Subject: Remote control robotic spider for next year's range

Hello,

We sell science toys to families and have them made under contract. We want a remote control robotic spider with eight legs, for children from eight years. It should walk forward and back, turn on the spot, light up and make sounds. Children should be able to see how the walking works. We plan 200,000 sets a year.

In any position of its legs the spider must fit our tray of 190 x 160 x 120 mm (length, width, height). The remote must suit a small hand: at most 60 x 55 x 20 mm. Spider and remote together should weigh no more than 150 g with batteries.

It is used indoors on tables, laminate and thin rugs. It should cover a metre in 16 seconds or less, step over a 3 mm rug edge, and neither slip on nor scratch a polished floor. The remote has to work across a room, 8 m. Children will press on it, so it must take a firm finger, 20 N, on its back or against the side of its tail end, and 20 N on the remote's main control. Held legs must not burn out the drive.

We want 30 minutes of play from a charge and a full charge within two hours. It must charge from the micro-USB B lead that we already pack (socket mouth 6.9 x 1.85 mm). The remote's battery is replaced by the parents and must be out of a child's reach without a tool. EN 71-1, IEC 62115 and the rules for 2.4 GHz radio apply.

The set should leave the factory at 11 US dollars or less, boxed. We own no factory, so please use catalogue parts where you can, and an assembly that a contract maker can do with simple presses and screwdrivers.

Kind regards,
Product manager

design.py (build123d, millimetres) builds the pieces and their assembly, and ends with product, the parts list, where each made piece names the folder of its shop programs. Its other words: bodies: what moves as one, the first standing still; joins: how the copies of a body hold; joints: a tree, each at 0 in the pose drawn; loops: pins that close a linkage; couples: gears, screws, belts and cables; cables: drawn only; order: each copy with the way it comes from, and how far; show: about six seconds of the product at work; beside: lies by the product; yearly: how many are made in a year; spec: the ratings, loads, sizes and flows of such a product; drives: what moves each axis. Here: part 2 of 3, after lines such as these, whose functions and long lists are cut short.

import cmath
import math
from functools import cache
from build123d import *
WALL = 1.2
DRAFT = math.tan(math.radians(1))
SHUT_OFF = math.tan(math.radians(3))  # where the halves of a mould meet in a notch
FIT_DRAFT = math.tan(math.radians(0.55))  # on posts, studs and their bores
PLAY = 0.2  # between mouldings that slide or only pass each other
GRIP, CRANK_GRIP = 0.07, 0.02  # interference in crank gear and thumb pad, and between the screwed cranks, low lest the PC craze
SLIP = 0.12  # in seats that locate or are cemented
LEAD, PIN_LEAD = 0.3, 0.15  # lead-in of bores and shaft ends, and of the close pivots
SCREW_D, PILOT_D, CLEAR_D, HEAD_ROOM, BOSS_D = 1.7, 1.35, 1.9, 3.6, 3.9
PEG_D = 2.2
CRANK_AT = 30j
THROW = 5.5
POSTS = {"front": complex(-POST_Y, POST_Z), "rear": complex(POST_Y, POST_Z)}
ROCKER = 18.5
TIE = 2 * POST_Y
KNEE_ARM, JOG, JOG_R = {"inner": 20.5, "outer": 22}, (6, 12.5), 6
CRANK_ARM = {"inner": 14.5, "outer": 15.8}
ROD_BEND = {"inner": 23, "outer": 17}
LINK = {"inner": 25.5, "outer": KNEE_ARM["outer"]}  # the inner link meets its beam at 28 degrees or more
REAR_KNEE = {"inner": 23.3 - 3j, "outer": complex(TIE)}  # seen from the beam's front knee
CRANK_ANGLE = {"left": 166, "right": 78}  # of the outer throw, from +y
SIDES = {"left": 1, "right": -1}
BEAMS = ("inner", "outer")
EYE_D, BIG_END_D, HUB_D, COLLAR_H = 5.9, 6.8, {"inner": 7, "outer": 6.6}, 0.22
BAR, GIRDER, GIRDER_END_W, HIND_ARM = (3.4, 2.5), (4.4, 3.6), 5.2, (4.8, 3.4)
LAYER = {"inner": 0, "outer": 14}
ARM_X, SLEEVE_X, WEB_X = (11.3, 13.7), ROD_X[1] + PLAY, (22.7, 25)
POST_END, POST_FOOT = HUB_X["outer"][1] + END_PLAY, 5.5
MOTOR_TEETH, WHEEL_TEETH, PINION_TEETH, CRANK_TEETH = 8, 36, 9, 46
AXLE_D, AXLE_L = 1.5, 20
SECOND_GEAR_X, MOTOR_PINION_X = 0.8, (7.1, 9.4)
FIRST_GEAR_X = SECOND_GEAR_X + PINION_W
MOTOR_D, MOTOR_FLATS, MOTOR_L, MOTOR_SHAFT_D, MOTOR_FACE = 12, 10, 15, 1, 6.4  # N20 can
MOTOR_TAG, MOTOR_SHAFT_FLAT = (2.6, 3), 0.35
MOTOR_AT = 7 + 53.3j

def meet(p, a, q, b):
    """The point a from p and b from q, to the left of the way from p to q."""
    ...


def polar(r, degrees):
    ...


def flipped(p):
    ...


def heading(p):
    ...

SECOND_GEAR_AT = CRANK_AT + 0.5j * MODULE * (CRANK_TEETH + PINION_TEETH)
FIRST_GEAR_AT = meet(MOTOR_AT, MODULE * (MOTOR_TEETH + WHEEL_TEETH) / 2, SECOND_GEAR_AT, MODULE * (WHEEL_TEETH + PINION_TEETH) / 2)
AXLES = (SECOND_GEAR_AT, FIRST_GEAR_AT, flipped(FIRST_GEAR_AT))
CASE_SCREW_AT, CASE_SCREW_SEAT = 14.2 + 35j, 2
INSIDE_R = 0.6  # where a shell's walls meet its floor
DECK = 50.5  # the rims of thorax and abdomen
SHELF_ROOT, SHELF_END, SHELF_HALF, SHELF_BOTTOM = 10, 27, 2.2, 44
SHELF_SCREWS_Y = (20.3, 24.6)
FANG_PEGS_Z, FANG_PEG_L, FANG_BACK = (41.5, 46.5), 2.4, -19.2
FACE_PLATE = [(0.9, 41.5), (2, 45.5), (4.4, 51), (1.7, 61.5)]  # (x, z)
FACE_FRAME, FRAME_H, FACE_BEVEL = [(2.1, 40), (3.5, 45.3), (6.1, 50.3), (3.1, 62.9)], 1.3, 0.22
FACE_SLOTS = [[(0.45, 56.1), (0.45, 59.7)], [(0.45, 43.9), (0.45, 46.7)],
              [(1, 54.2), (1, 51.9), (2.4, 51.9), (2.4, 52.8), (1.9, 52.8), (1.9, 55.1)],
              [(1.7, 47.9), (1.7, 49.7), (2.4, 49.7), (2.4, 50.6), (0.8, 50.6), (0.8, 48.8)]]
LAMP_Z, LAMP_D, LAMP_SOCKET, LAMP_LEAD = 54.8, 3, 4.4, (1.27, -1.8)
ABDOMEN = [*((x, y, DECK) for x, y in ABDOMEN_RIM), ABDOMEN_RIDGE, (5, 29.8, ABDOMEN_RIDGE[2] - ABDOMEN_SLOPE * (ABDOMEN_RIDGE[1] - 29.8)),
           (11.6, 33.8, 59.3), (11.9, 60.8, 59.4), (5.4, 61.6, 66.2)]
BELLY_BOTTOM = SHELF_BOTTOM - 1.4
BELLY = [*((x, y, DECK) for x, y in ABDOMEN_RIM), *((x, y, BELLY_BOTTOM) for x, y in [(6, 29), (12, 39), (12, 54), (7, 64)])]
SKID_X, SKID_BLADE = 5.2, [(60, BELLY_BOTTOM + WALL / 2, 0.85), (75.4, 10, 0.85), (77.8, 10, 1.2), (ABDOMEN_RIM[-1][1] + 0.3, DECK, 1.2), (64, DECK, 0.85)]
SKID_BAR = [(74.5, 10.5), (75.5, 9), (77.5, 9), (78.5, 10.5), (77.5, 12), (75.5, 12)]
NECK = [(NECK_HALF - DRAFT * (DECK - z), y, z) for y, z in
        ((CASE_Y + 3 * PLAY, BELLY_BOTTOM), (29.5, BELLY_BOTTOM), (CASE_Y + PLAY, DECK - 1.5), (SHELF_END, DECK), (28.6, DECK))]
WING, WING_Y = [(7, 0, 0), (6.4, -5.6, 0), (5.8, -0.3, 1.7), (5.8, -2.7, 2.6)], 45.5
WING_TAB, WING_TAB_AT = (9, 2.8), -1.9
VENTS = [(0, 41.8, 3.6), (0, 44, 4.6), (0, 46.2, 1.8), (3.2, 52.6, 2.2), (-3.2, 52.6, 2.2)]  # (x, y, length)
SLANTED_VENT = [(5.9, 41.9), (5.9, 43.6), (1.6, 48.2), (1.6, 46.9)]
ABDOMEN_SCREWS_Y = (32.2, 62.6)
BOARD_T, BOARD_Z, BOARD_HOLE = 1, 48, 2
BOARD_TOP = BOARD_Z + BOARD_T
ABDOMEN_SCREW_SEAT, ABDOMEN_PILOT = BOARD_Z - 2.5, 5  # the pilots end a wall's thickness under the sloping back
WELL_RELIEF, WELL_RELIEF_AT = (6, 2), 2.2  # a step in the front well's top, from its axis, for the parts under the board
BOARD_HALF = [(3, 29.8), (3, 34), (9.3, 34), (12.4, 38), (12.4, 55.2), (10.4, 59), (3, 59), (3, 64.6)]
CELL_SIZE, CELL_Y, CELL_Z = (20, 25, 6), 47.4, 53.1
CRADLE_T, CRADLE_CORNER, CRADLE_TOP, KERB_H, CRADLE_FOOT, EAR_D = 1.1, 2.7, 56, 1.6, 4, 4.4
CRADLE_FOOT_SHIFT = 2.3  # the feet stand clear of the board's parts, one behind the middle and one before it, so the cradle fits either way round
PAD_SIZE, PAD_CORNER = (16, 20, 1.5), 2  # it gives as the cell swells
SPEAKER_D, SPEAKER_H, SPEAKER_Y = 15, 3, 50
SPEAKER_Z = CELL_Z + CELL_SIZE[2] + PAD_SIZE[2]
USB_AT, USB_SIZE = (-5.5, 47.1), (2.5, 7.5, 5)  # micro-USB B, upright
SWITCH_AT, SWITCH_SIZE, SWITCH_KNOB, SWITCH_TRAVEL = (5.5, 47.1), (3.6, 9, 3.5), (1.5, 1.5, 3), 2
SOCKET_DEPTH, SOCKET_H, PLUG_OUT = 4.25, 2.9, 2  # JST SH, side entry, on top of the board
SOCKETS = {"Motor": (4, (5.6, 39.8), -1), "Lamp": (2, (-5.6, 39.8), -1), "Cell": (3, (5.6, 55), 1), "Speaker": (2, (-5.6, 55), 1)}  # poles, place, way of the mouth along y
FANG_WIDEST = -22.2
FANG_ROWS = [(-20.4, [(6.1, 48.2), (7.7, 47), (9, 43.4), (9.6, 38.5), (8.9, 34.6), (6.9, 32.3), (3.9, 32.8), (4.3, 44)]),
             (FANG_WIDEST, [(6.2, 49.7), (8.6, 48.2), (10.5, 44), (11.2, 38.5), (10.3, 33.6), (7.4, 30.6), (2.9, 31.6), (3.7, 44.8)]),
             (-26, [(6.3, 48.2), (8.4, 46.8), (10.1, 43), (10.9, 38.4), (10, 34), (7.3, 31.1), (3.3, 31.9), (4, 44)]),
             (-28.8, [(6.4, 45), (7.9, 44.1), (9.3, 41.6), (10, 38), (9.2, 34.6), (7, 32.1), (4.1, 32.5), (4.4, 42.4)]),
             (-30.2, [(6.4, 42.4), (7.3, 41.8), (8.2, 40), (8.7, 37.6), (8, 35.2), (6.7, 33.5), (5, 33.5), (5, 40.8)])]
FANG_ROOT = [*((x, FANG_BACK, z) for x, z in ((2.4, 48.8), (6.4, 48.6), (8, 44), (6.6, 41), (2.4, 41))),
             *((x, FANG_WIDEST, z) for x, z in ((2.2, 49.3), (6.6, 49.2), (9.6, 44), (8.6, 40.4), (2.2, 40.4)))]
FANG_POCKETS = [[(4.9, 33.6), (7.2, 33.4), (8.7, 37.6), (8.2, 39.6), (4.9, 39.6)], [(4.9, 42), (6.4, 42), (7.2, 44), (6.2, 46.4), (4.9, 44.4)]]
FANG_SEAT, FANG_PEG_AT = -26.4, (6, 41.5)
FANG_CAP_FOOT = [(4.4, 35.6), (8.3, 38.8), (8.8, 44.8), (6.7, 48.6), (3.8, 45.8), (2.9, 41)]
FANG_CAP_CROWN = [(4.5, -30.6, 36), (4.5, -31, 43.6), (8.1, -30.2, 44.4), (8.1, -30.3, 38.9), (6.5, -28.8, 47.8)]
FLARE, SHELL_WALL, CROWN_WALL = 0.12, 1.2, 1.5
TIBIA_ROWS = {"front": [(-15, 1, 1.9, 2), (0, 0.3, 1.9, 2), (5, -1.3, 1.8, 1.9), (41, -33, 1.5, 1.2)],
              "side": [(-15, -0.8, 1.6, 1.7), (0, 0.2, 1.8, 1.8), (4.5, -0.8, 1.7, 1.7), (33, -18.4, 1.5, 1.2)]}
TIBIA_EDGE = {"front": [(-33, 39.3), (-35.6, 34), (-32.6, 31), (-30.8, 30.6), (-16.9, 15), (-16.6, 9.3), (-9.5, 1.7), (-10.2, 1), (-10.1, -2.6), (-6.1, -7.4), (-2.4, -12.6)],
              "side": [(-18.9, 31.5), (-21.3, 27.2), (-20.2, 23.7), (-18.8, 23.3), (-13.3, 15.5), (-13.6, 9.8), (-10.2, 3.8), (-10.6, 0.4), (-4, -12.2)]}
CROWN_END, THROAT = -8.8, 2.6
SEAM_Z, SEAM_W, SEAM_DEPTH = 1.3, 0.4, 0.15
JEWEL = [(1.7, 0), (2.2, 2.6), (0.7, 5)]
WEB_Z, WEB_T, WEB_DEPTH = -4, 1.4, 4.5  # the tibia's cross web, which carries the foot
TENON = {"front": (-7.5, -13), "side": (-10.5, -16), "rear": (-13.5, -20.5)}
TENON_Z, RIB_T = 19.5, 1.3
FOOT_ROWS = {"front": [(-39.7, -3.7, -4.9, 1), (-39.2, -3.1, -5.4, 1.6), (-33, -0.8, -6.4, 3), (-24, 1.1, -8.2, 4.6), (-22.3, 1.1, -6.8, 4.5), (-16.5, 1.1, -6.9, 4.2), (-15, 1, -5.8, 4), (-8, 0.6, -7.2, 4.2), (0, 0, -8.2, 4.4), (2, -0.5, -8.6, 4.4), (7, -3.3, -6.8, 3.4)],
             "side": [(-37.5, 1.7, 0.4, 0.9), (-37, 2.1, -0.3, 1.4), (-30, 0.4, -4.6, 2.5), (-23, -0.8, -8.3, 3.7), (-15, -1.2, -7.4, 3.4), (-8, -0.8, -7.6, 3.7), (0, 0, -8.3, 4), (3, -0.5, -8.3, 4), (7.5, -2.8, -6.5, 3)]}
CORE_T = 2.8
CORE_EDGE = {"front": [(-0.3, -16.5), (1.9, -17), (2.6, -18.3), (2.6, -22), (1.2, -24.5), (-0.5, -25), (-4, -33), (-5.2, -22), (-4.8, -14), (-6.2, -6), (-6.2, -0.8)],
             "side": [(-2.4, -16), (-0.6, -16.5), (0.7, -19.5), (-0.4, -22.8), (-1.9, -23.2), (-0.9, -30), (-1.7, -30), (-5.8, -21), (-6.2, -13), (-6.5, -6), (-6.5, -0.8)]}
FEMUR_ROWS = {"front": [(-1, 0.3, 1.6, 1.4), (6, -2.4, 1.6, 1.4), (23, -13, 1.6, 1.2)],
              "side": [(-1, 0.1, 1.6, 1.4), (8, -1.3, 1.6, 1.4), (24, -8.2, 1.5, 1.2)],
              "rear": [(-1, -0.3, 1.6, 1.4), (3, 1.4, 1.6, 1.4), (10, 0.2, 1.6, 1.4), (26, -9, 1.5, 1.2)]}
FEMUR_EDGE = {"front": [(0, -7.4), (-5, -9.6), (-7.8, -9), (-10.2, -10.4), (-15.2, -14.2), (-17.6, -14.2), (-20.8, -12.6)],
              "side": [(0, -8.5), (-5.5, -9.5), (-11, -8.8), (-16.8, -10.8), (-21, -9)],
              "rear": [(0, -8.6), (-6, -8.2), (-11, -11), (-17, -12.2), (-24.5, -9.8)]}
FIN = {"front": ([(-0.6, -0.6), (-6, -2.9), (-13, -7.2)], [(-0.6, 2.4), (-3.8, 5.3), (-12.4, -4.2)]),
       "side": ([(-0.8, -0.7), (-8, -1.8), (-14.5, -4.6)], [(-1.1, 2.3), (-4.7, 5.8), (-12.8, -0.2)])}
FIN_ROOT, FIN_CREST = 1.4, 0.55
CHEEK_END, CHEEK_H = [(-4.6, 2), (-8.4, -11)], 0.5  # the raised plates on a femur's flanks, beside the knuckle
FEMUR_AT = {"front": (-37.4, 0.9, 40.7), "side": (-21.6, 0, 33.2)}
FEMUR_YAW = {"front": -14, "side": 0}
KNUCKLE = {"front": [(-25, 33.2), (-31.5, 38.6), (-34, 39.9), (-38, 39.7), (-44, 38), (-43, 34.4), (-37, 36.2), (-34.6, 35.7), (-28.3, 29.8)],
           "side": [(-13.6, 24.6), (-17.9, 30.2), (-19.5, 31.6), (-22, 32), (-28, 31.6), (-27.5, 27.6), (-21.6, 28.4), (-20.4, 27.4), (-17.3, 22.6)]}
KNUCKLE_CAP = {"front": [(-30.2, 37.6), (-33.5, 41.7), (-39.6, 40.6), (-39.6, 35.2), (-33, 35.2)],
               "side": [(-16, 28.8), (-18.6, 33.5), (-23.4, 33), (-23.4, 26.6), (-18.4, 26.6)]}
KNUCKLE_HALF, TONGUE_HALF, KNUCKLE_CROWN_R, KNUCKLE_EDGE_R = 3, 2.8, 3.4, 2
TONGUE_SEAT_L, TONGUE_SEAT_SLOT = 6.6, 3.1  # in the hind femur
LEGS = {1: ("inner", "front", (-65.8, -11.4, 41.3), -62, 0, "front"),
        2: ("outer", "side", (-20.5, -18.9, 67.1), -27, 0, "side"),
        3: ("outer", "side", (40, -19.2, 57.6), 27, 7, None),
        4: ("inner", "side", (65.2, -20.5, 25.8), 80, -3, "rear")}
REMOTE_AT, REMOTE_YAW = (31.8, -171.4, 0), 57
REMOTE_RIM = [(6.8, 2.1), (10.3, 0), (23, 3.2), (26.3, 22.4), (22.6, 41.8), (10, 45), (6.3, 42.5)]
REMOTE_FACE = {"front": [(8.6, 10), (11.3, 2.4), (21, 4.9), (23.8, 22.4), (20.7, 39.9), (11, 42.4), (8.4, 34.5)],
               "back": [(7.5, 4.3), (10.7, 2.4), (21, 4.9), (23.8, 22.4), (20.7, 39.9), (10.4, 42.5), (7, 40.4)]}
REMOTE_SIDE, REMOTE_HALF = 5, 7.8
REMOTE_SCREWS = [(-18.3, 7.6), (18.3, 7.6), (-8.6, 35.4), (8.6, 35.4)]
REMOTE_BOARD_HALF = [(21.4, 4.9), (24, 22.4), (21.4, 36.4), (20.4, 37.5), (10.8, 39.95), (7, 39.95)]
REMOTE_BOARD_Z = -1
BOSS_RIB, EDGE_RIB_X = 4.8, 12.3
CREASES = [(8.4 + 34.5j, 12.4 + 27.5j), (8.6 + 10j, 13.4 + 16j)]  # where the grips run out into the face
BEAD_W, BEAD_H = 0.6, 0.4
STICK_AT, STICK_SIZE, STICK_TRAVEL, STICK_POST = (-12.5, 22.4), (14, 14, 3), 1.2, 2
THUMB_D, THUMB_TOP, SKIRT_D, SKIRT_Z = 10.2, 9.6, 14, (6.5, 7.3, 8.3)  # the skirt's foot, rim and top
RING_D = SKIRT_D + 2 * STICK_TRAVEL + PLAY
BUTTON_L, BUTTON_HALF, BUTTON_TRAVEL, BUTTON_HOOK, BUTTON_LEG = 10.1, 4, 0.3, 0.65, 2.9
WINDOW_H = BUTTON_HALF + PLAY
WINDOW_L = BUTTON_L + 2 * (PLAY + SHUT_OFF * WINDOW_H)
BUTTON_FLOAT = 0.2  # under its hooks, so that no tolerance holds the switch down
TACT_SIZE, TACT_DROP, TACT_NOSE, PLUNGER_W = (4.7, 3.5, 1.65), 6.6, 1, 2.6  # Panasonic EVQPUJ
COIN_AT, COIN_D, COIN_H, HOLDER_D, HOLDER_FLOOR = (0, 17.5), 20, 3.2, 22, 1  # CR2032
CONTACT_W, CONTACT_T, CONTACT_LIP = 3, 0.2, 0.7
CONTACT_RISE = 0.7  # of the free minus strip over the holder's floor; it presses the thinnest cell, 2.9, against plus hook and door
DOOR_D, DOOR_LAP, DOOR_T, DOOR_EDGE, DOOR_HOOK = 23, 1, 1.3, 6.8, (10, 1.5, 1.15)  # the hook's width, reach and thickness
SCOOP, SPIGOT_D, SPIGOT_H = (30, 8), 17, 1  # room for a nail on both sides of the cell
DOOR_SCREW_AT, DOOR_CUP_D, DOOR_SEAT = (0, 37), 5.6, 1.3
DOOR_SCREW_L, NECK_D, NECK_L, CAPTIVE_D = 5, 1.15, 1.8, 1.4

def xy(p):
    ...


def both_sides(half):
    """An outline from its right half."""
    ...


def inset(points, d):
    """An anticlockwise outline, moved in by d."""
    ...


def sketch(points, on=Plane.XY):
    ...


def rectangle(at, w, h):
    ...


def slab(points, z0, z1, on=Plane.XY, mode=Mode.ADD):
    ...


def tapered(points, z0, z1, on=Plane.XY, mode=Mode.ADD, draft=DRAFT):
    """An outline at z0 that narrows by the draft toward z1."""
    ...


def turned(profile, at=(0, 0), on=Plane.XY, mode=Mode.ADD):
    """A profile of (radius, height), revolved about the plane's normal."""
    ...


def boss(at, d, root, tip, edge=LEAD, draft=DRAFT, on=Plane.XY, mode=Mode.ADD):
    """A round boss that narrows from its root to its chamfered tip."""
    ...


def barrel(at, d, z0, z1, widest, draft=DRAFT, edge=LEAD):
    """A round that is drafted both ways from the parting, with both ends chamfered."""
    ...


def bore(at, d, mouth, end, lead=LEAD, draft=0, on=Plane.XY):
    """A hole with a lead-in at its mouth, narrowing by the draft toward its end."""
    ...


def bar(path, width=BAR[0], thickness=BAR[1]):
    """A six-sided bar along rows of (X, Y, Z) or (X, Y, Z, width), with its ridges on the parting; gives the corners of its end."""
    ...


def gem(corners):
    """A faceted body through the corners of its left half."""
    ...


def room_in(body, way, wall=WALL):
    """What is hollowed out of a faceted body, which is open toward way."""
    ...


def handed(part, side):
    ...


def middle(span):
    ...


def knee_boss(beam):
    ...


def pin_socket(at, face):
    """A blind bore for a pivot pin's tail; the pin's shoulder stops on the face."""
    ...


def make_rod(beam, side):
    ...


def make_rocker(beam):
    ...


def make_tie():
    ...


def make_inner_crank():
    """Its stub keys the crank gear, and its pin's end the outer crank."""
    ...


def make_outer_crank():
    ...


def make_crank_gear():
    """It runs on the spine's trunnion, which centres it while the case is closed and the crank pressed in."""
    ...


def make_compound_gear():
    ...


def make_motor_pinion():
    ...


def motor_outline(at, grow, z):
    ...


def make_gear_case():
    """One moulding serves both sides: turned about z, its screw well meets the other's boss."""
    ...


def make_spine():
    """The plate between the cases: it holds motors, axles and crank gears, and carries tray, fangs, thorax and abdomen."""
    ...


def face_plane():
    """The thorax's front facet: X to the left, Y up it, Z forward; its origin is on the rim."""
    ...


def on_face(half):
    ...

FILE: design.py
@cache
def make_face_plate():
    """The lamp shines through its slots."""
    lamp = (0, LAMP_Z - DECK)
    with BuildPart() as plate:
        tapered(on_face(FACE_PLATE), 0, WALL, draft=FACE_BEVEL)
        boss(lamp, LAMP_D + 2.1, 0, -LAMP_SOCKET, edge=0, draft=FIT_DRAFT)
        bore(lamp, LAMP_D + SLIP, -LAMP_SOCKET, 0, lead=0.15)
        for half in FACE_SLOTS:
            slab(on_face(half), 0, WALL, mode=Mode.SUBTRACT)
    return plate.part


def fang_section(y, points):
    *outside, knee = points
    with BuildSketch(Plane.XZ.offset(-y)) as outline:
        with BuildLine():
            Spline(*outside)
            Polyline(outside[-1], knee, outside[0])
        make_face()
    return outline.sketch


@cache
def make_fangs():
    """Both fangs and their bridge; each has a seat and a peg for its cap, and is cored from behind."""
    tip, *outside = inset(FANG_CAP_FOOT, -0.05)[:4]
    with BuildPart() as left:
        loft([fang_section(*row) for row in FANG_ROWS[:2]], ruled=True)
        loft([fang_section(*row) for row in FANG_ROWS[1:]])
        ConvexPolyhedron(FANG_ROOT)
        tapered([(2, tip[1] + 2), tip, *outside, (2, 52)], -FANG_SEAT, 32, Plane.XZ, Mode.SUBTRACT, draft=-DRAFT)
        boss(FANG_PEG_AT, PEG_D - SLIP, -FANG_SEAT, 2 - FANG_SEAT, on=Plane.XZ)
        for pocket in FANG_POCKETS:
            tapered(pocket, -FANG_BACK, -FANG_SEAT - WALL, Plane.XZ, Mode.SUBTRACT)
    with BuildPart() as fangs:
        add([left.part, mirror(left.part, Plane.YZ, mode=Mode.PRIVATE)])
        slab(rectangle((0, middle(FANG_PEGS_Z)), 7.4, 9), -FANG_BACK, -FANG_WIDEST, Plane.XZ)
        for z in FANG_PEGS_Z:
            bore((0, z), PEG_D, -FANG_BACK, -FANG_WIDEST, lead=0.2, on=Plane.XZ)
    return fangs.part


@cache
def make_fang_cap(side):
    way = SIDES[side]
    with BuildPart() as cap:
        ConvexPolyhedron([(way * x, y, z) for x, y, z in [*((x, FANG_SEAT, z) for x, z in FANG_CAP_FOOT), *FANG_CAP_CROWN]])
        bore((way * FANG_PEG_AT[0], FANG_PEG_AT[1]), PEG_D, -FANG_SEAT, 2.6 - FANG_SEAT, lead=0.2, draft=DRAFT, on=Plane.XZ)
    return cap.part


@cache
def make_abdomen_shell():
    body = gem(ABDOMEN)
    room = room_in(body, (0, 0, -1))
    r, ledge = (SPEAKER_D + SLIP) / 2, SPEAKER_Z + SPEAKER_H
    with BuildPart() as seat:
        turned([(r + LEAD, SPEAKER_Z), (r + 1.15, SPEAKER_Z), (r + 1.35, 70), (r - 1.15, 70), (r - 1, ledge), (r, ledge), (r, SPEAKER_Z + LEAD)], (0, SPEAKER_Y))
    with BuildPart() as gussets:
        for way in (1, -1):
            tapered(rectangle((way * (CELL_SIZE[0] / 2 + PLAY + 1.5), CELL_Y), 3, WALL), CRADLE_TOP + 4, CRADLE_TOP)
    with BuildPart() as shell:
        add(body)
        add(room, mode=Mode.SUBTRACT)
        # Bosses and gussets that clamp cradle and board, and the speaker's seat with a notch for its leads
        for y in ABDOMEN_SCREWS_Y:
            add(Pos(0, y, CELL_Z) * Solid.make_cone(BOSS_D / 2, BOSS_D / 2 + 0.35, 20) & room)
            bore((0, y), PILOT_D, CELL_Z, CELL_Z + ABDOMEN_PILOT, lead=0.2)
        add([gussets.part & room, seat.part & body])
        slab(rectangle((0, SPEAKER_Y - SPEAKER_D / 2 - 0.5), 2.6, 3.4), SPEAKER_Z, SPEAKER_Z + 1.6, mode=Mode.SUBTRACT)
        # Sound slots
        for way in (1, -1):
            slab([(way * x, y) for x, y in SLANTED_VENT], ledge, 70, mode=Mode.SUBTRACT)
        for x, y, length in VENTS:
            slab(rectangle((x, y), length, 1), ledge, 70, mode=Mode.SUBTRACT)
    return shell.part


def wing_plane(side):
    """The belly's flank: Y up it and Z out of it, from its rim."""
    way, rim, foot = SIDES[side], BELLY[1][0], BELLY[5][0]
    return Plane((way * rim, WING_Y, DECK), x_dir=(0, way, 0), z_dir=(way * (DECK - BELLY_BOTTOM), 0, foot - rim))


@cache
def make_abdomen_wing():
    with BuildPart() as wing:
        add(gem(WING))
        tapered(rectangle((0, WING_TAB_AT), *WING_TAB), 0, -WALL)
    return wing.part


def wing_notches():
    with BuildPart() as notches:
        tapered(rectangle((0, WING_Y), 40, WING_TAB[0] + 2 * SLIP), DECK - WING_TAB[1] - 0.4, DECK, draft=-SHUT_OFF)
    return notches.part


@cache
def make_abdomen_belly():
    body = gem(BELLY)
    room = room_in(body, (0, 0, 1))
    with BuildPart() as belly:
        add(body)
        # Skid, rooted in the floor and the tail's wall
        for way in (1, -1):
            ConvexPolyhedron([(way * SKID_X + edge * half, y, z) for y, z, half in SKID_BLADE for edge in (1, -1)])
        slab(SKID_BAR, -SKID_X - 1.4, SKID_X + 1.4, Plane.YZ)
        add(room.fillet(INSIDE_R, room.edges().group_by(Axis.Z)[0]), mode=Mode.SUBTRACT)
        add(wing_notches(), mode=Mode.SUBTRACT)
        # Channel round the spine's shelf, screw wells, and openings for socket, switch and leads
        add(gem(NECK))
        tapered(rectangle((0, SHELF_END + PLAY - 10), 2 * (SHELF_HALF + PLAY), 20), DECK, SHELF_BOTTOM, mode=Mode.SUBTRACT, draft=FIT_DRAFT)
        for y in SHELF_SCREWS_Y:
            bore((0, y), CLEAR_D, BELLY_BOTTOM, SHELF_BOTTOM, lead=0)
        for y in ABDOMEN_SCREWS_Y:
            add(Pos(0, y, BELLY_BOTTOM) * Solid.make_cone(3.1, 2.9, BOARD_Z - BELLY_BOTTOM) & body)
            bore((0, y), HEAD_ROOM + 0.2, BELLY_BOTTOM, ABDOMEN_SCREW_SEAT, lead=0, draft=DRAFT)
            bore((0, y), CLEAR_D, ABDOMEN_SCREW_SEAT, BOARD_Z, lead=0)
        relief = rectangle((0, ABDOMEN_SCREWS_Y[0] + WELL_RELIEF_AT + WELL_RELIEF[1] / 2), *WELL_RELIEF)
        tapered(relief, BOARD_Z, ABDOMEN_SCREW_SEAT + WALL, mode=Mode.SUBTRACT)
        slab(rectangle(USB_AT, USB_SIZE[0] + 1, USB_SIZE[1] + 1), BELLY_BOTTOM, SHELF_BOTTOM, mode=Mode.SUBTRACT)
        slab(rectangle(SWITCH_AT, SWITCH_KNOB[0] + 1.5, SWITCH_KNOB[1] + SWITCH_TRAVEL + 1.5), BELLY_BOTTOM, SHELF_BOTTOM, mode=Mode.SUBTRACT)
        for way in (1, -1):
            slab([(way * 4, BOARD_Z), (way * 6.6, BOARD_Z), (way * 6.7, DECK), (way * 3.9, DECK)], -31, -26, Plane.XZ, Mode.SUBTRACT)
    return belly.part


@cache
def make_main_board():
    with BuildPart() as board:
        slab(both_sides(BOARD_HALF), 0, BOARD_T)
        for y in ABDOMEN_SCREWS_Y:
            bore((0, y), BOARD_HOLE, 0, BOARD_T, lead=0)
    return board.part


@cache
def make_cell_cradle():
    """It walls the soft cell off from the board; its ears take the two screws, and its feet back the board against the charging plug."""
    x, y = (size / 2 + PLAY + CRADLE_T for size in CELL_SIZE[:2])
    under, on = CELL_Z - CRADLE_T, Plane.XY.shift_origin((0, CELL_Y, 0))
    ear, kerb = ABDOMEN_SCREWS_Y[1] - CELL_Y, (EAR_D / 2 + 0.4, x - CRADLE_CORNER)
    quarter = [(x, y - CRADLE_CORNER), (kerb[1], y), (kerb[0], y), (EAR_D / 2 - 0.2, ear)]
    with BuildPart() as cradle:
        slab(both_sides([*((u, -v) for u, v in reversed(quarter)), *quarter]), under, CELL_Z, on)
        for way in (1, -1):
            wall = (way * (x - CRADLE_T / 2), 0)
            tapered(rectangle(wall, CRADLE_T, 2 * (y - CRADLE_CORNER)), CELL_Z, CRADLE_TOP, on, draft=FIT_DRAFT)
            tapered(rectangle((wall[0], way * CRADLE_FOOT_SHIFT), CRADLE_T, CRADLE_FOOT), under, BOARD_TOP, on, draft=FIT_DRAFT)
            for end in (1, -1):
                tapered(rectangle((way * middle(kerb), end * (y - CRADLE_T / 2)), kerb[1] - kerb[0], CRADLE_T), CELL_Z, CELL_Z + KERB_H, on)
        for at in ABDOMEN_SCREWS_Y:
            boss((0, at), EAR_D, CELL_Z, BOARD_TOP, edge=0)
            bore((0, at), CLEAR_D, BOARD_TOP, CELL_Z, lead=0.2)
    return cradle.part


@cache
def make_cell_pad():
    with BuildPart() as pad:
        with BuildSketch():
            RectangleRounded(*PAD_SIZE[:2], PAD_CORNER)
        extrude(amount=PAD_SIZE[2])
    return pad.part


# ================================================================ legs: X outward, Y across, Z up
SIDE_VIEW = Plane.XZ
FEMUR_WAY = Plane((0, 0, 0), x_dir=(0, 0, 1), z_dir=(-1, 0, 0))


def channel(rows, hollow=False, on=Plane.XY, depth=24):
    """The body of a leg shell, or the room in it: a crown with bevels and flaring flanks."""
    sections = []
    for place, crown, land, bevel in rows:
        corners = [(0, land), (bevel, land + bevel), (depth, land + bevel + FLARE * (depth - bevel))]
        if hollow:
            corner = bevel + SHELL_WALL / 2
            wide = land + corner - SHELL_WALL * math.sqrt(2)
            corners = [(CROWN_WALL, wide - corner + CROWN_WALL), (corner, wide), (depth + 1, wide + FLARE * (depth + 1 - corner))]
        half = [(crown - back, across) for back, across in corners]
        sections.append(sketch([*half, *((u, -w) for u, w in reversed(half))], on.offset(place)))
    with BuildPart() as body:
        loft(sections, ruled=True)
    return body.part


def across(points, width=24):
    with BuildPart() as block:
        slab(points, -width / 2, width / 2, SIDE_VIEW)
    return block.part


def crown_at(rows, place):
    a, b = next((a, b) for a, b in zip(rows, rows[1:]) if place <= b[0])
    return a[1] + (b[1] - a[1]) * (place - a[0]) / (b[0] - a[0])


def rib_outline(rows, place, thickness):
    """A drafted rib across a channel, as (height, place along it)."""
    crown, half = crown_at(rows, place), thickness / 2
    return [(crown + 1, place - half), (crown + 1, place + half), (crown - WEB_DEPTH, place + half - 0.1), (crown - WEB_DEPTH, place - half + 0.1)]


def web_outline(kind):
    return rib_outline(TIBIA_ROWS[kind], WEB_Z, WEB_T)


@cache
def tibia_room(kind):
    room = channel(TIBIA_ROWS[kind], True)
    return room - across(rib_outline(TIBIA_ROWS[kind], TENON_Z - RIB_T / 2, RIB_T)) if kind == "side" else room


@cache
def femur_room(kind):
    near, far = TENON[kind]
    ribs = [across([(-place, z) for z, place in rib_outline(FEMUR_ROWS[kind], -s, RIB_T)]) for s in (near + RIB_T / 2, far - RIB_T / 2)]
    return channel(FEMUR_ROWS[kind], True, FEMUR_WAY) - ribs


def tibia_zone(kind):
    edge = TIBIA_EDGE[kind]
    return across([(8, edge[0][1]), *edge, (8, edge[-1][1])])


def femur_zone(kind):
    edge = FEMUR_EDGE[kind]
    return across([(edge[0][0], 9), *edge, (edge[-1][0] + 0.5, 9)])


def tibia_wall(kind):
    """Where nothing that sits in the tibia may reach."""
    return tibia_zone(kind) - tibia_room(kind)


def femur_wall(kind):
    return femur_zone(kind) - femur_room(kind)


@cache
def make_tibia(kind):
    point = TIBIA_EDGE[kind][-1]
    with BuildPart() as tibia:
        add(channel(TIBIA_ROWS[kind]))
        add(tibia_zone(kind), mode=Mode.INTERSECT)
        add(tibia_room(kind) - across(web_outline(kind)), mode=Mode.SUBTRACT)
        slab([(point[0] + 1.4, point[1]), (8, point[1]), (8, CROWN_END), (crown_at(TIBIA_ROWS[kind], CROWN_END) - CROWN_WALL - 0.3, CROWN_END)], -12, 12, SIDE_VIEW, Mode.SUBTRACT)
        slab(both_sides(JEWEL), -6, 4, Plane.YZ, Mode.SUBTRACT)
        # Seam round the knee
        sunk = channel([(z, crown, land - SEAM_DEPTH, bevel) for z, crown, land, bevel in TIBIA_ROWS[kind]])
        add(across(rectangle((0, SEAM_Z), 30, SEAM_W)) - sunk, mode=Mode.SUBTRACT)
    return tibia.part

@cache
def make_foot_core(kind):
    """A stiff blade in the soft foot: its tab shows in front, and its notch sits on the tibia's web."""
    top, low = CORE_EDGE[kind][-1][1], CROWN_END + 0.5
    with BuildPart() as core:
        slab([(crown_at(TIBIA_ROWS[kind], top) - CROWN_WALL, top), (crown_at(TIBIA_ROWS[kind], low) - CROWN_WALL, low), *CORE_EDGE[kind]], -CORE_T / 2, CORE_T / 2, SIDE_VIEW)
        slab(web_outline(kind), -CORE_T, CORE_T, SIDE_VIEW, Mode.SUBTRACT)
        add(tibia_wall(kind), mode=Mode.SUBTRACT)
    return core.part


@cache
def make_foot(kind):
    sections = []
    for z, front, back, half in FOOT_ROWS[kind]:
        land, depth = min(0.6 * half, 1.8), front - back
        side = [(front, land), (front - 0.28 * depth, 0.9 * half), (back + 0.3 * depth, half), (back, 0.7 * land)]
        sections.append(sketch([*side, *((u, -w) for u, w in reversed(side))], Plane.XY.offset(z)))
    proud = Pos(0.5, 0, 0) * channel(TIBIA_ROWS[kind], depth=4.5)
    with BuildPart() as jewel:
        slab(inset(both_sides(JEWEL), 0.05), -6, 4, Plane.YZ)
        add(proud, mode=Mode.INTERSECT)
    with BuildPart() as foot:
        loft(sections, ruled=True)
        add(tibia_wall(kind) - across(rectangle((0, CROWN_END - 4), 16, 8), THROAT), mode=Mode.SUBTRACT)
        add(jewel.part)
        slab(web_outline(kind), -12, 12, SIDE_VIEW, Mode.SUBTRACT)
        add(make_foot_core(kind), mode=Mode.SUBTRACT)
    return foot.part


def tongue_seat():
    """The hind femur arches higher than the side one; these two pads in it close on the same knuckle's tongue."""
    with BuildPart() as pads:
        tapered(rectangle((0, 0), 2 * TONGUE_SEAT_L, 12), 2, -12)
        add(femur_room("side"), mode=Mode.SUBTRACT)
        tapered(rectangle((0, 0), 4 * TONGUE_SEAT_L, TONGUE_SEAT_SLOT), -4, 2, mode=Mode.SUBTRACT)
    return pads.part


@cache
def make_femur(kind):
    raised = channel([(s, crown - CHEEK_H, land + 0.2, bevel + 0.4) for s, crown, land, bevel in FEMUR_ROWS[kind]], on=FEMUR_WAY)
    with BuildPart() as femur:
        add(channel(FEMUR_ROWS[kind], on=FEMUR_WAY))
        add(raised & across([(1, CHEEK_END[0][1]), *CHEEK_END, (1, CHEEK_END[1][1])]))
        add(femur_zone(kind), mode=Mode.INTERSECT)
        if kind in FIN:
            ConvexPolyhedron([(s, way * half, z) for line, half in zip(FIN[kind], (FIN_ROOT, FIN_CREST)) for s, z in line for way in (1, -1)])
        add(femur_room(kind) - tongue_seat() if kind == "rear" else femur_room(kind), mode=Mode.SUBTRACT)
    return femur.part


def femur_place(kind, side="left"):
    """The femur within its leg; the front one is turned toward straight ahead."""
    u, w, z = FEMUR_AT[kind]
    return Location((u, w * SIDES[side], z), (0, 0, FEMUR_YAW[kind] * SIDES[side]))


@cache
def make_knuckle(kind, side="left"):
    """Its two tongues are glued in femur and tibia; the rounded cap between them shows."""
    outline = KNUCKLE[kind]
    femurs = [kind] if kind == "front" else ["side", "rear"]
    with BuildPart() as cap:
        with BuildSketch(SIDE_VIEW) as side_view:
            Polygon(*KNUCKLE_CAP[kind], align=None)
            fillet(side_view.vertices().sort_by(Axis.Y)[-1], KNUCKLE_CROWN_R)
        extrude(amount=KNUCKLE_HALF, both=True)
        crown = cap.faces().filter_by(GeomType.CYLINDER)[0]
        fillet(crown.edges().filter_by(GeomType.CIRCLE), KNUCKLE_EDGE_R)
    with BuildPart() as knuckle:
        add(cap.part)
        loft([sketch(inset(outline, inward), SIDE_VIEW.offset(w)) for w, inward in ((-TONGUE_HALF, 1), (-1.6, 0), (1.6, 0), (TONGUE_HALF, 1))], ruled=True)
        add(tibia_wall(kind), mode=Mode.SUBTRACT)
        for femur in femurs:
            add(femur_place(kind) * femur_wall(femur), mode=Mode.SUBTRACT)
        if FEMUR_YAW[kind]:
            add(Pos(FEMUR_AT[kind]) * femur_zone(kind) - femur_place(kind) * femur_room(kind), mode=Mode.SUBTRACT)
    return handed(knuckle.part, side)


# ================================================================ beams: X to the rear, Y up, Z outward, from the front knee
def leg_place(number, side="left"):
    """A leg within its beam."""
    _, _, at, way, tilt, _ = LEGS[number]
    flat, up = Vector(math.sin(math.radians(way)), 0, math.cos(math.radians(way))), Vector(0, 1, 0)
    c, s = math.cos(math.radians(tilt)), math.sin(math.radians(tilt))
    turn = lambda v: Vector(v.X, v.Y * SIDES[side], v.Z)
    return Location(Plane(turn(Vector(at)), x_dir=turn(flat * c + up * s), z_dir=turn(up * c - flat * s)))


def beam_bosses(beam):
    span = knee_boss(beam)
    for at in ((0, 0), REAR_KNEE[beam]):
        barrel(at, EYE_D, *span, middle(span))


def beam_bores(beam):
    span = knee_boss(beam)
    for at in ((0, 0), REAR_KNEE[beam]):
        pin_socket(at, span[0])


def tenon(root, place, corners, wall, half=2.2):
    """An arm's end: it grows from the points root into the room of a leg shell, where it is glued."""
    with BuildPart() as end:
        ConvexPolyhedron([*root, *(spot(place, u, z, way * half) for u, z in corners for way in (1, -1))])
        add(place * wall, mode=Mode.SUBTRACT)
    add(end.part)


def femur_tenon(root, place, kind, heights):
    """heights: its lower and upper corner at the near rib, and its upper and lower at the far one."""
    near, far = TENON[kind]
    tenon(root, place, list(zip((near, near, far, far), heights)), femur_wall(kind))


def spot(place, u, z, w=0):
    return tuple((place * Location((u, w, z))).position)


@cache
def make_inner_beam(side):
    level, knee = middle(knee_boss("inner")), xy(REAR_KNEE["inner"])
    first, first_femur, last_femur = leg_place(1), leg_place(1) * femur_place("front"), leg_place(4) * femur_place("side")
    with BuildPart() as beam:
        beam_bosses("inner")
        bar([(0, 0, level), (5, -3.2, level), (knee[0] - 6, -4.6, level, GIRDER_END_W), (*knee, level, GIRDER_END_W - 0.4)], *GIRDER)
        # Stay to the front tibia
        end = bar([(0, 0, level), (-9, -1.4, level), (-26, -3.6, level), spot(first, -21.8, 9.3), spot(first, -20.2, 15)], 3.2)
        tenon(end, first, [(-14, 17.5), (-18.5, 24), (-22, 21.5)], tibia_wall("front"))
        # Arms to the front and hind femurs
        top = spot(first_femur, -10, -11)
        end = bar([(0, 0, level, 4), (-7.5, 2, level, 4.6), (-16.3, 7.9, top[2], 4), (top[0] + 0.1, top[1] - 1.5, top[2], 3.6), (*top, 3.6)])
        femur_tenon(end, first_femur, "front", (-8.2, -2.6, -7, -11))
        top = spot(last_femur, -17, -13.2)
        end = bar([(*knee, level), (knee[0] + 1.2, knee[1] + 3, level - 0.3), top], *HIND_ARM)
        femur_tenon(end, last_femur, "rear", (-10.5, -2, -6, -10.4))
        beam_bores("inner")
    return handed(beam.part, side)


@cache
def make_outer_beam(side):
    level, knee = middle(knee_boss("outer")), REAR_KNEE["outer"]
    femur = leg_place(2) * femur_place("side")
    heel = [spot(femur, u, -12, w) for u in (-15, -11.6) for w in (1.6, -1.6)]
    with BuildPart() as beam:
        beam_bosses("outer")
        bar([(0, 0, level), (6, -3.2, level), (knee.real - 9, -3.2, level), (*xy(knee), level)], *GIRDER)
        ConvexPolyhedron([*heel, *((0, y, level + up) for y in (-2.6, 1.8) for up in (1.4, -1.4))])
        femur_tenon(heel, femur, "side", (-9, -2, -4, -9.4))
        collar = [(*xy(knee + polar(r, angle)), level - 0.4) for r, angle in ((2.6, -110), (3.6, -55), (3.6, 0), (3.6, 55), (2.6, 110), (1.5, 180))]
        tenon(collar, leg_place(3), [(-11, TENON_Z), (-14.5, TENON_Z), (-16, 28), (-19.5, 25)], tibia_wall("side"))
        add(leg_place(3) * tibia_wall("side"), mode=Mode.SUBTRACT)
        beam_bores("outer")
    return handed(beam.part, side)


# ================================================================ remote
def button_plane(way):
    """A shoulder button's place: X along the top edge to its low end, Y out of it."""
    low, high = (Vector(way * x, y) for x, y in REMOTE_RIM[4:6])
    return Plane((low + high) / 2, x_dir=low - high, z_dir=(0, 0, way))


def remote_body(half, inward):
    rim, face = both_sides(REMOTE_RIM), both_sides(REMOTE_FACE[half])
    rows = [(inset(rim, inward), 0), (inset(rim, inward + DRAFT * REMOTE_SIDE), REMOTE_SIDE - 0.45 * inward), (inset(face, 0.45 * inward), REMOTE_HALF - inward)]
    with BuildPart() as body:
        loft([sketch(points, Plane.XY.offset(z)) for points, z in rows], ruled=True)
    return body.part


def remote_half(half, boss_end, boss_d):
    """A shell that opens toward -Z, with its four bosses and the windows of the shoulder buttons."""
    add(remote_body(half, 0))
    room = remote_body(half, WALL)
    add(room.fillet(INSIDE_R, room.edges().group_by(Axis.Z)[-1]), mode=Mode.SUBTRACT)
    for at in REMOTE_SCREWS:
        cone = Pos(*at, boss_end) * Solid.make_cone(boss_d / 2, boss_d / 2 + 10 * DRAFT, 10)
        add(cone & remote_body(half, WALL / 2))
    for way in (1, -1):
        tapered(rectangle((0, -0.6), WINDOW_L, 3), 0, way * WINDOW_H, button_plane(way), Mode.SUBTRACT, SHUT_OFF)


@cache
def make_remote_front():
    top = REMOTE_BOARD_Z + BOARD_T
    (screw_x, screw_y), edge = REMOTE_SCREWS[1], REMOTE_BOARD_HALF[0][1] - PLAY
    with BuildPart() as ribs:
        for way in (1, -1):
            tapered(rectangle((way * (screw_x - BOSS_RIB / 2), screw_y), BOSS_RIB, RIB_T), REMOTE_HALF, top)
            tapered(rectangle((way * EDGE_RIB_X, edge / 2), RIB_T, edge), REMOTE_HALF, 0)
    with BuildPart() as shell:
        remote_half("front", top, BOSS_D + 0.5)
        add(ribs.part & remote_body("front", WALL / 2))
        for at in REMOTE_SCREWS:
            bore(at, PILOT_D, top, top + 5, lead=0.2)
        for start, end in CREASES:
            for a, b in ((start, end), (flipped(start), flipped(end))):
                aside = 0.3j * (b - a) / abs(b - a)
                ConvexPolyhedron([(*xy(p), REMOTE_HALF) for p in (a + aside, a - aside, b)] + [(*xy(a), REMOTE_HALF - 0.2)], mode=Mode.SUBTRACT)
        boss(STICK_AT, RING_D + 2 * BEAD_W, REMOTE_HALF - 0.3, REMOTE_HALF + BEAD_H, edge=0.25)
        bore(STICK_AT, RING_D, REMOTE_HALF + BEAD_H, REMOTE_SIDE - 1, lead=0.15)
    return shell.part


def door_outline(grow, z, tongue=True):
    """Round over the cell, with a lobe over each scoop and a tongue to the screw; it ends square at the hook."""
    with BuildSketch(Plane.XY.offset(z)) as outline:
        with Locations(COIN_AT):
            Circle(DOOR_D / 2 + DOOR_LAP + grow)
            RectangleRounded(*(size + 2 * (DOOR_LAP + grow) for size in SCOOP), 3 + grow)
        if tongue:
            Polygon(*both_sides([(DOOR_D / 3 + grow, COIN_AT[1] + COIN_D / 3), (DOOR_CUP_D / 2 + grow, DOOR_SCREW_AT[1])]), align=None)
            with Locations(DOOR_SCREW_AT):
                Circle(DOOR_CUP_D / 2 + grow)
        Polygon(*rectangle((0, DOOR_EDGE - (grow if tongue else PLAY) - 5), 30, 10), align=None, mode=Mode.SUBTRACT)
    return outline.sketch


@cache
def make_remote_back():
    """Built like the front, and turned over about Y."""
    floor, ledge, cup = -REMOTE_BOARD_Z, REMOTE_HALF - DOOR_T, REMOTE_HALF - DOOR_SEAT - WALL
    with BuildPart() as frame:
        extrude(door_outline(WALL, ledge - WALL), DOOR_T + WALL, dir=(0, 0, 1))
        slab(rectangle((0, DOOR_EDGE), DOOR_HOOK[0] + 2 * PLAY, 6), 0, REMOTE_HALF, mode=Mode.SUBTRACT)
        boss(DOOR_SCREW_AT, DOOR_CUP_D + 3.4, REMOTE_HALF, cup - WALL, edge=0)
    with BuildPart() as shell:
        remote_half("back", floor, HEAD_ROOM + 2.2)
        add(frame.part & remote_body("back", WALL / 2))
        # Screw wells, the cell's opening and the door's rebate
        for at in REMOTE_SCREWS:
            bore(at, HEAD_ROOM + 0.2, REMOTE_HALF, floor + 1.4, lead=0, draft=DRAFT)
            bore(at, CLEAR_D, floor, floor + 1.4, lead=0)
        extrude(door_outline(-DOOR_LAP, REMOTE_SIDE, tongue=False), REMOTE_HALF - REMOTE_SIDE, dir=(0, 0, 1), mode=Mode.SUBTRACT)
        extrude(door_outline(PLAY, ledge), DOOR_T, dir=(0, 0, 1), mode=Mode.SUBTRACT)
        bore(DOOR_SCREW_AT, DOOR_CUP_D + PLAY, ledge, cup, lead=0)
        boss(DOOR_SCREW_AT, BOSS_D + 0.3, cup - WALL, floor + LEAD)
        bore(DOOR_SCREW_AT, PILOT_D, cup, floor + LEAD, lead=0.2)
    return shell.part


@cache
def make_cell_door():
    # It lies flush with no gap to pry at, hooks under the back's wall and is screwed at the other end; its spigot keeps the coin cell in
    wide, reach, thick = DOOR_HOOK
    with BuildPart() as door:
        extrude(door_outline(0, -DOOR_T), DOOR_T, dir=(0, 0, 1))
        boss(COIN_AT, SPIGOT_D, -DOOR_T, -DOOR_T - SPIGOT_H, edge=0)
        bore(COIN_AT, SPIGOT_D - 2 * WALL, -DOOR_T - SPIGOT_H, -DOOR_T, lead=0, draft=DRAFT)
        slab(rectangle((0, DOOR_EDGE + (2.6 - reach) / 2), wide, 2.6 + reach), -DOOR_T - thick, -DOOR_T)
        boss(DOOR_SCREW_AT, DOOR_CUP_D - PLAY, -DOOR_T, -DOOR_SEAT - WALL, edge=0.2)
        bore(DOOR_SCREW_AT, HEAD_ROOM, 0, -DOOR_SEAT, lead=0)
        bore(DOOR_SCREW_AT, CAPTIVE_D, -DOOR_SEAT, -DOOR_SEAT - WALL, lead=0.1)
    return door.part


@cache
def make_remote_board():
    with BuildPart() as board:
        slab(both_sides(REMOTE_BOARD_HALF), 0, BOARD_T)
        for at in REMOTE_SCREWS:
            bore(at, BOARD_HOLE, 0, BOARD_T, lead=0)
    return board.part


@cache
def make_thumb_pad():
    """A dimpled pad with a conical skirt, which slides with it in the shell's ring."""
    r, skirt, (low, rim, high), roof = THUMB_D / 2, SKIRT_D / 2, SKIRT_Z, THUMB_TOP - 1.5
    foot = REMOTE_BOARD_Z + BOARD_T + STICK_SIZE[2] + 0.8
    with BuildPart() as pad:
        turned([(0, foot), (2.2, foot), (2.3, roof), (r - 1.2, roof), (r - 1.1, rim), (skirt - 1.1, low), (skirt, low), (skirt - 0.05, rim), (r + 0.15, high),
                (r, THUMB_TOP), (1.3, THUMB_TOP), (1, THUMB_TOP - 0.25), (0, THUMB_TOP - 0.25)])
        fillet(pad.edges().group_by(Axis.Z)[-1].sort_by(SortBy.RADIUS)[-1], LEAD)
        bore((0, 0), STICK_POST - GRIP, foot, roof - 0.4, lead=0.2)
        # Four pointers
        for angle in range(0, 360, 90):
            corners = [(skirt - 0.25, rim + 0.1), (complex(r + 0.45, 0.65), high - 0.2), (complex(r + 0.45, -0.65), high - 0.2)]
            ConvexPolyhedron([(*xy(polar(1, angle) * p), z + up) for p, z in corners for up in (0.25, -0.3)])
    return pad.part


@cache
def make_shoulder_button():
    """Its hooks keep it in the shells, its legs end just short of the board, and its nose lies on the switch."""
    half, under, nose = BUTTON_L / 2, -WALL - BUTTON_FLOAT, TACT_NOSE + TACT_SIZE[1] / 2 - TACT_DROP
    plan = Plane.ZX
    with BuildPart() as button:
        ConvexPolyhedron([(x, y, way * z) for way in (1, -1) for x, y, z in
                          [(-half, under, BUTTON_HALF), (half, under, BUTTON_HALF), (-half, 0.6, BUTTON_HALF), (half, 0.4, BUTTON_HALF), (2.4 - half, 2.4, 2.4), (half - 0.6, 0.7, 2.8)]])
        # Scoop for the finger
        ConvexPolyhedron([(x, y, way * z) for way in (1, -1) for x, y, z in
                          [(3 - half, 2.6, 2), (4.3 - half, 1.5, 1.4), (half - 1.2, 0.85, 2.2), (half - 1.2, 2.6, 2.6)]], mode=Mode.SUBTRACT)
        for end in (1, -1):
            slab(rectangle((0, end * (half + BUTTON_HOOK - 1)), 2 * BUTTON_HALF - 0.6, 2), under - 1, under, plan)
            for way in (1, -1):
                tapered(rectangle((way * 2.8, end * (half - 0.8)), 1.6, 1.2), under - 1, under - BUTTON_LEG, plan)
        slab(rectangle((0, 0), TACT_SIZE[2] + 1.1, PLUNGER_W), nose, under, plan)
    return button.part


# ================================================================ bought parts
@cache
def make_screw(length, necked=False):
    """Pan-head thread-forming screw; its shank points to -Z."""
    r = SCREW_D / 2
    shank = [(NECK_D / 2, 0), (NECK_D / 2, -NECK_L), (r, -NECK_L), (r, 0.4 - length), (r - 0.3, -length)] if necked else [(r, 0), (r, 1.36 - length), (0.15, -length)]
    with BuildPart() as screw:
        turned([(0, 1.41), (1.1, 1.41), (1.6, 0.82), (1.6, 0), *shank, (0, -length)])
        for w, h in ((1.8, 0.4), (0.4, 1.8)):
            slab(rectangle((0, 0), w, h), 0.7, 1.41, mode=Mode.SUBTRACT)
    return screw.part


@cache
def make_washer():
    with BuildPart() as washer:
        turned([(1.1, 0), (2.5, 0), (2.5, 0.3), (1.1, 0.3)])
    return washer.part


@cache
def make_axle():
    r = AXLE_D / 2
    with BuildPart() as axle:
        turned([(0, 0), (r - 0.15, 0), (r, 0.15), (r, AXLE_L - 0.15), (r - 0.15, AXLE_L), (0, AXLE_L)])
    return axle.part


@cache
def make_motor_can():
    back = MOTOR_FACE - MOTOR_L
    with BuildPart() as can:
        extrude(motor_outline(0j, 0, back), MOTOR_L, dir=(0, 0, 1))
        boss((0, 0), 4, MOTOR_FACE, MOTOR_FACE + 0.6, edge=0, draft=0)
        for way in (1, -1):
            slab(rectangle((way * MOTOR_TAG[0], MOTOR_TAG[1]), 1.2, 0.4), back - 0.8, back)
        bore((0, 0), MOTOR_SHAFT_D + 0.04, MOTOR_FACE + 0.6, back + 1, lead=0)
    return can.part


@cache
def make_motor_shaft():
    with BuildPart() as shaft:
        boss((0, 0), MOTOR_SHAFT_D, MOTOR_FACE - MOTOR_L + 1.1, MOTOR_PINION_X[1], edge=0.1, draft=0)
        slab(rectangle((-MOTOR_SHAFT_FLAT - 0.5, 0), 1, 2), *MOTOR_PINION_X, mode=Mode.SUBTRACT)
    return shaft.part


@cache
def make_block(size, radius=0):
    with BuildPart() as block:
        Box(*size, align=(Align.CENTER, Align.CENTER, Align.MIN))
        if radius:
            fillet(block.edges().filter_by(Axis.Y), radius)
    return block.part


@cache
def make_disc(d, h):
    with BuildPart() as disc:
        boss((0, 0), d, 0, h, draft=0)
    return disc.part


@cache
def make_lamp():
    """3 mm lamp with cropped leads."""
    with BuildPart() as lamp:
        turned([(0, -1), (1.9, -1), (1.9, 0), (LAMP_D / 2, 0), (LAMP_D / 2, 4.2), (0, 4.2)])
        fillet(lamp.edges().sort_by(Axis.Z)[-1], 1.1)
        for way in (1, -1):
            slab(rectangle((way * LAMP_LEAD[0], 0), 0.5, 0.5), LAMP_LEAD[1], -1)
    return lamp.part


@cache
def make_socket(poles):
    """JST SH side-entry socket; its mouth faces +Y."""
    with BuildPart() as socket:
        slab(rectangle((0, 0), poles + 2, SOCKET_DEPTH), 0, SOCKET_H)
        slab(rectangle((0, SOCKET_DEPTH / 2 - 1.5), poles + 1, 3), 0.5, SOCKET_H - 0.4, mode=Mode.SUBTRACT)
    return socket.part


@cache
def make_plug(poles):
    with BuildPart() as plug:
        slab(rectangle((0, SOCKET_DEPTH / 2 - 1.5), poles + 1.04, 3), 0.5, SOCKET_H - 0.4)
        slab(rectangle((0, SOCKET_DEPTH / 2 + PLUG_OUT / 2), poles + 2, PLUG_OUT), 0.1, SOCKET_H)
    return plug.part


@cache
def make_usb_socket():
    w, length, h = USB_SIZE
    with BuildPart() as socket:
        slab(rectangle((0, 0), w, length), 0, h)
        slab([(0.925, -3.45), (0.925, 3.45), (-0.2, 3.45), (-0.925, 2.7), (-0.925, -2.7), (-0.2, -3.45)], h - 3.6, h, mode=Mode.SUBTRACT)
        slab(rectangle((0.35, 0), 0.6, 5), h - 3.6, h - 0.8)
    return socket.part


@cache
def make_power_switch():
    with BuildPart() as switch:
        slab(rectangle((0, 0), *SWITCH_SIZE[:2]), 0, SWITCH_SIZE[2])
        slab(rectangle((0, 0), SWITCH_KNOB[0] + 0.1, SWITCH_KNOB[1] + SWITCH_TRAVEL), 1.5, SWITCH_SIZE[2], mode=Mode.SUBTRACT)
    return switch.part


@cache
def make_tact_switch():
    with BuildPart() as switch:
        slab(rectangle((0, 0), *TACT_SIZE[:2]), -TACT_SIZE[2] / 2, TACT_SIZE[2] / 2)
        slab(rectangle((0, TACT_SIZE[1] / 2 - 0.7), PLUNGER_W + 0.1, 1.4), -0.55, 0.55, mode=Mode.SUBTRACT)
    return switch.part


@cache
def make_tact_plunger():
    with BuildPart() as plunger:
        slab(rectangle((0, TACT_SIZE[1] / 2), PLUNGER_W, 2 * TACT_NOSE), -0.5, 0.5)
    return plunger.part


@cache
def make_stick_base():
    with BuildPart() as base:
        slab(rectangle((0, 0), *STICK_SIZE[:2]), 0, STICK_SIZE[2])
        slab(rectangle((0, 0), 9.1, 6 + 2 * STICK_TRAVEL), 1, STICK_SIZE[2], mode=Mode.SUBTRACT)
    return base.part


@cache
def make_stick_carriage():
    with BuildPart() as carriage:
        slab(rectangle((0, 0), 9, 6), 1.05, STICK_SIZE[2])
        slab(rectangle((0, 0), 4 + 2 * STICK_TRAVEL, 4.1), 1.7, STICK_SIZE[2], mode=Mode.SUBTRACT)
    return carriage.part


@cache
def make_stick_post():
    with BuildPart() as post:
        slab(rectangle((0, 0), 4, 4), 1.75, STICK_SIZE[2] + 0.8)
        boss((0, 0), STICK_POST, STICK_SIZE[2] + 0.8, STICK_SIZE[2] + 3.8, edge=0.2, draft=0)
    return post.part


@cache
def make_coin_holder():
    with BuildPart() as holder:
        boss((0, 0), HOLDER_D, 0, HOLDER_FLOOR + COIN_H - 0.4, edge=0, draft=0)
        bore((0, 0), COIN_D + 0.1, HOLDER_FLOOR + COIN_H - 0.4, HOLDER_FLOOR)
        slab(rectangle((-HOLDER_D / 2, 0), HOLDER_D, CONTACT_W), 0, HOLDER_FLOOR, mode=Mode.SUBTRACT)
        # Wall and floor are open at both contacts, so that a nail gets under the cell
        for way in (1, -1):
            slab(rectangle((way * HOLDER_D / 2, 0), 5, SCOOP[1]), 0, HOLDER_FLOOR + COIN_H, mode=Mode.SUBTRACT)
    return holder.part


@cache
def make_coin_contact(pole):
    """The holder's spring strips: the minus rises under the cell, and the plus hooks over its rim."""
    r, wall, end, press = COIN_D / 2, HOLDER_D / 2 - CONTACT_T, HOLDER_D / 2 + 1.3, 0.03
    under, over = HOLDER_FLOOR - CONTACT_T + CONTACT_RISE, HOLDER_FLOOR + COIN_H - press
    line = {"minus": [(-end, 0), (1 - r, 0), (-1.5, under), (-0.5, under)],
            "plus": [(end, 0), (wall, 0), (wall, over), (r - CONTACT_LIP, over)]}[pole]
    back = [(x + CONTACT_T * (x == wall), z + CONTACT_T) for x, z in line]
    with BuildPart() as contact:
        slab([*line, *back[::-1]], -CONTACT_W / 2, CONTACT_W / 2, Plane.XZ)
    return contact.part


# ================================================================ pose
def pose(beam, angle):
    """The pivots of one linkage with the outer throw at that angle."""
    pin = CRANK_AT + polar(THROW, angle + 180 * (beam == "inner"))
    rear_elbow = meet(pin, CRANK_ARM[beam], POSTS["rear"], ROCKER)
    rear_knee = rear_elbow + polar(KNEE_ARM[beam], heading(rear_elbow - pin) - ROD_BEND[beam])
    front_elbow = rear_elbow - TIE
    front_knee = meet(front_elbow, LINK[beam], rear_knee, abs(REAR_KNEE[beam]))
    return {"pin": pin, "rear elbow": rear_elbow, "rear knee": rear_knee, "front elbow": front_elbow, "front knee": front_knee}


POSE = {(side, beam): pose(beam, CRANK_ANGLE[side]) for side in SIDES for beam in BEAMS}
LINKAGES = list(POSE)


def at_side(side, point, angle=0, out=0):
    """A piece whose Z points outward, with its X at that angle from +y toward +z."""
    return Location(Plane((SIDES[side] * out, *xy(point)), x_dir=(0, *xy(polar(1, angle))), z_dir=(SIDES[side], 0, 0)))


def between(side, a, b, out=0):
    return at_side(side, a, heading(b - a), out)


def train(side, point):
    """The right gear train is the left one, turned about z."""
    return point if side == "left" else flipped(point)


def meshing(angle, at, count, other_at, other_count):
    """The angle of a gear that meshes with one standing at the given angle."""
    line = heading(other_at - at)
    return line + 180 + (180 - (angle - line) * count) / other_count


def gear_angles(side):
    first_at, motor_at = train(side, FIRST_GEAR_AT), train(side, MOTOR_AT)
    second = meshing(CRANK_ANGLE[side] + 180, CRANK_AT, CRANK_TEETH, SECOND_GEAR_AT, PINION_TEETH)
    first = meshing(second, SECOND_GEAR_AT, WHEEL_TEETH, first_at, PINION_TEETH)
    return {"second": second, "first": first, "motor": meshing(first, first_at, WHEEL_TEETH, motor_at, MOTOR_TEETH)}


def crank_place(side):
    return at_side(side, CRANK_AT, CRANK_ANGLE[side] + 180)


def rod_place(side, beam):
    return between(side, POSE[side, beam]["rear elbow"], POSE[side, beam]["rear knee"])


def beam_place(side, beam):
    p = POSE[side, beam]
    return at_side(side, p["front knee"], heading((p["rear knee"] - p["front knee"]) / REAR_KNEE[beam]))


def leg_at(side, number):
    return beam_place(side, LEGS[number][0]) * leg_place(number, side)


def femur_at(side, number):
    return leg_at(side, number) * femur_place(LEGS[number][1], side)


def square(side):
    """The heading at which a piece's Y points up."""
    return 0 if side == "left" else 180


def upward(x, y, z):
    """A screw that is driven from below."""
    return Location((x, y, z), (180, 0, 0))


def under_board(at):
    return Location((*at, BOARD_Z), (0, 180, 0))


def socket_place(name):
    _, at, way = SOCKETS[name]
    return Location((*at, BOARD_TOP), (0, 0, 0 if way > 0 else 180))


REMOTE = Location(REMOTE_AT, (0, 0, REMOTE_YAW)) * Location(Plane.XZ)
REMOTE_TOP = REMOTE_BOARD_Z + BOARD_T
TURNED_OVER = Rot(0, 180, 0)
DOOR = REMOTE * TURNED_OVER * Pos(0, 0, REMOTE_HALF)
FACE = Location(face_plane())
LAMP_AT = FACE * Pos(0, LAMP_Z - DECK, -LAMP_SOCKET)


def tact_place(way):
    return REMOTE * Pos(0, 0, REMOTE_TOP + TACT_SIZE[2] / 2) * Location(button_plane(way)) * Pos(0, -TACT_DROP)


if __name__ == "__main__":
    assembly = Compound(children=[
        at_side("left", 0j) * make_spine(),  # Spine-1
        *[at_side(s, 0j, square(s)) * make_gear_case() for s in SIDES],  # Gear case
        *[at_side(s, train(s, flipped(CASE_SCREW_AT)), 0, CASE_SCREW_SEAT) * make_screw(8) for s in SIDES],  # Case screw
        *[at_side("left", at, 0, -AXLE_L / 2) * make_axle() for at in AXLES],  # Axle
        *[at_side(s, train(s, MOTOR_AT), square(s)) * make_motor_can() for s in SIDES],  # Motor can
        *[at_side(s, train(s, MOTOR_AT), gear_angles(s)["motor"]) * make_motor_shaft() for s in SIDES],  # Motor shaft

        *[at_side(s, train(s, MOTOR_AT), gear_angles(s)["motor"]) * make_motor_pinion() for s in SIDES],  # Motor pinion
        *[at_side(s, train(s, FIRST_GEAR_AT), gear_angles(s)["first"], FIRST_GEAR_X) * make_compound_gear() for s in SIDES],  # Compound gear
        *[at_side(s, SECOND_GEAR_AT, gear_angles(s)["second"], SECOND_GEAR_X) * make_compound_gear() for s in SIDES],  # Compound gear
        *[crank_place(s) * make_crank_gear() for s in SIDES],  # Crank gear
        *[crank_place(s) * make_inner_crank() for s in SIDES],  # Inner crank
        *[crank_place(s) * make_outer_crank() for s in SIDES],  # Outer crank
        *[crank_place(s) * Pos(THROW, 0, WEB_X[0] - 0.3 + WALL) * make_screw(6) for s in SIDES],  # Crank screw
        *[between(s, POSTS[end], POSE[s, "inner"][end + " elbow"]) * make_rocker("inner") for s in SIDES for end in POSTS],  # Inner rocker
        *[between(s, POSTS[end], POSE[s, "outer"][end + " elbow"]) * make_rocker("outer") for s in SIDES for end in POSTS],  # Outer rocker
        *[at_side(s, post, 0, POST_END) * make_washer() for s in SIDES for post in POSTS.values()],  # Post washer
        *[at_side(s, post, 0, POST_END + 0.3) * make_screw(5) for s in SIDES for post in POSTS.values()],  # Post screw
        *[at_side(s, POSE[s, b]["rear elbow"] - TIE / 2, square(s), LAYER[b]) * make_tie() for s, b in LINKAGES],  # Tie
        rod_place("left", "inner") * make_rod("inner", "left"),  # Left inner rod-1
        rod_place("left", "outer") * make_rod("outer", "left"),  # Left outer rod-1
        rod_place("right", "inner") * make_rod("inner", "right"),  # Right inner rod-1
        rod_place("right", "outer") * make_rod("outer", "right"),  # Right outer rod-1
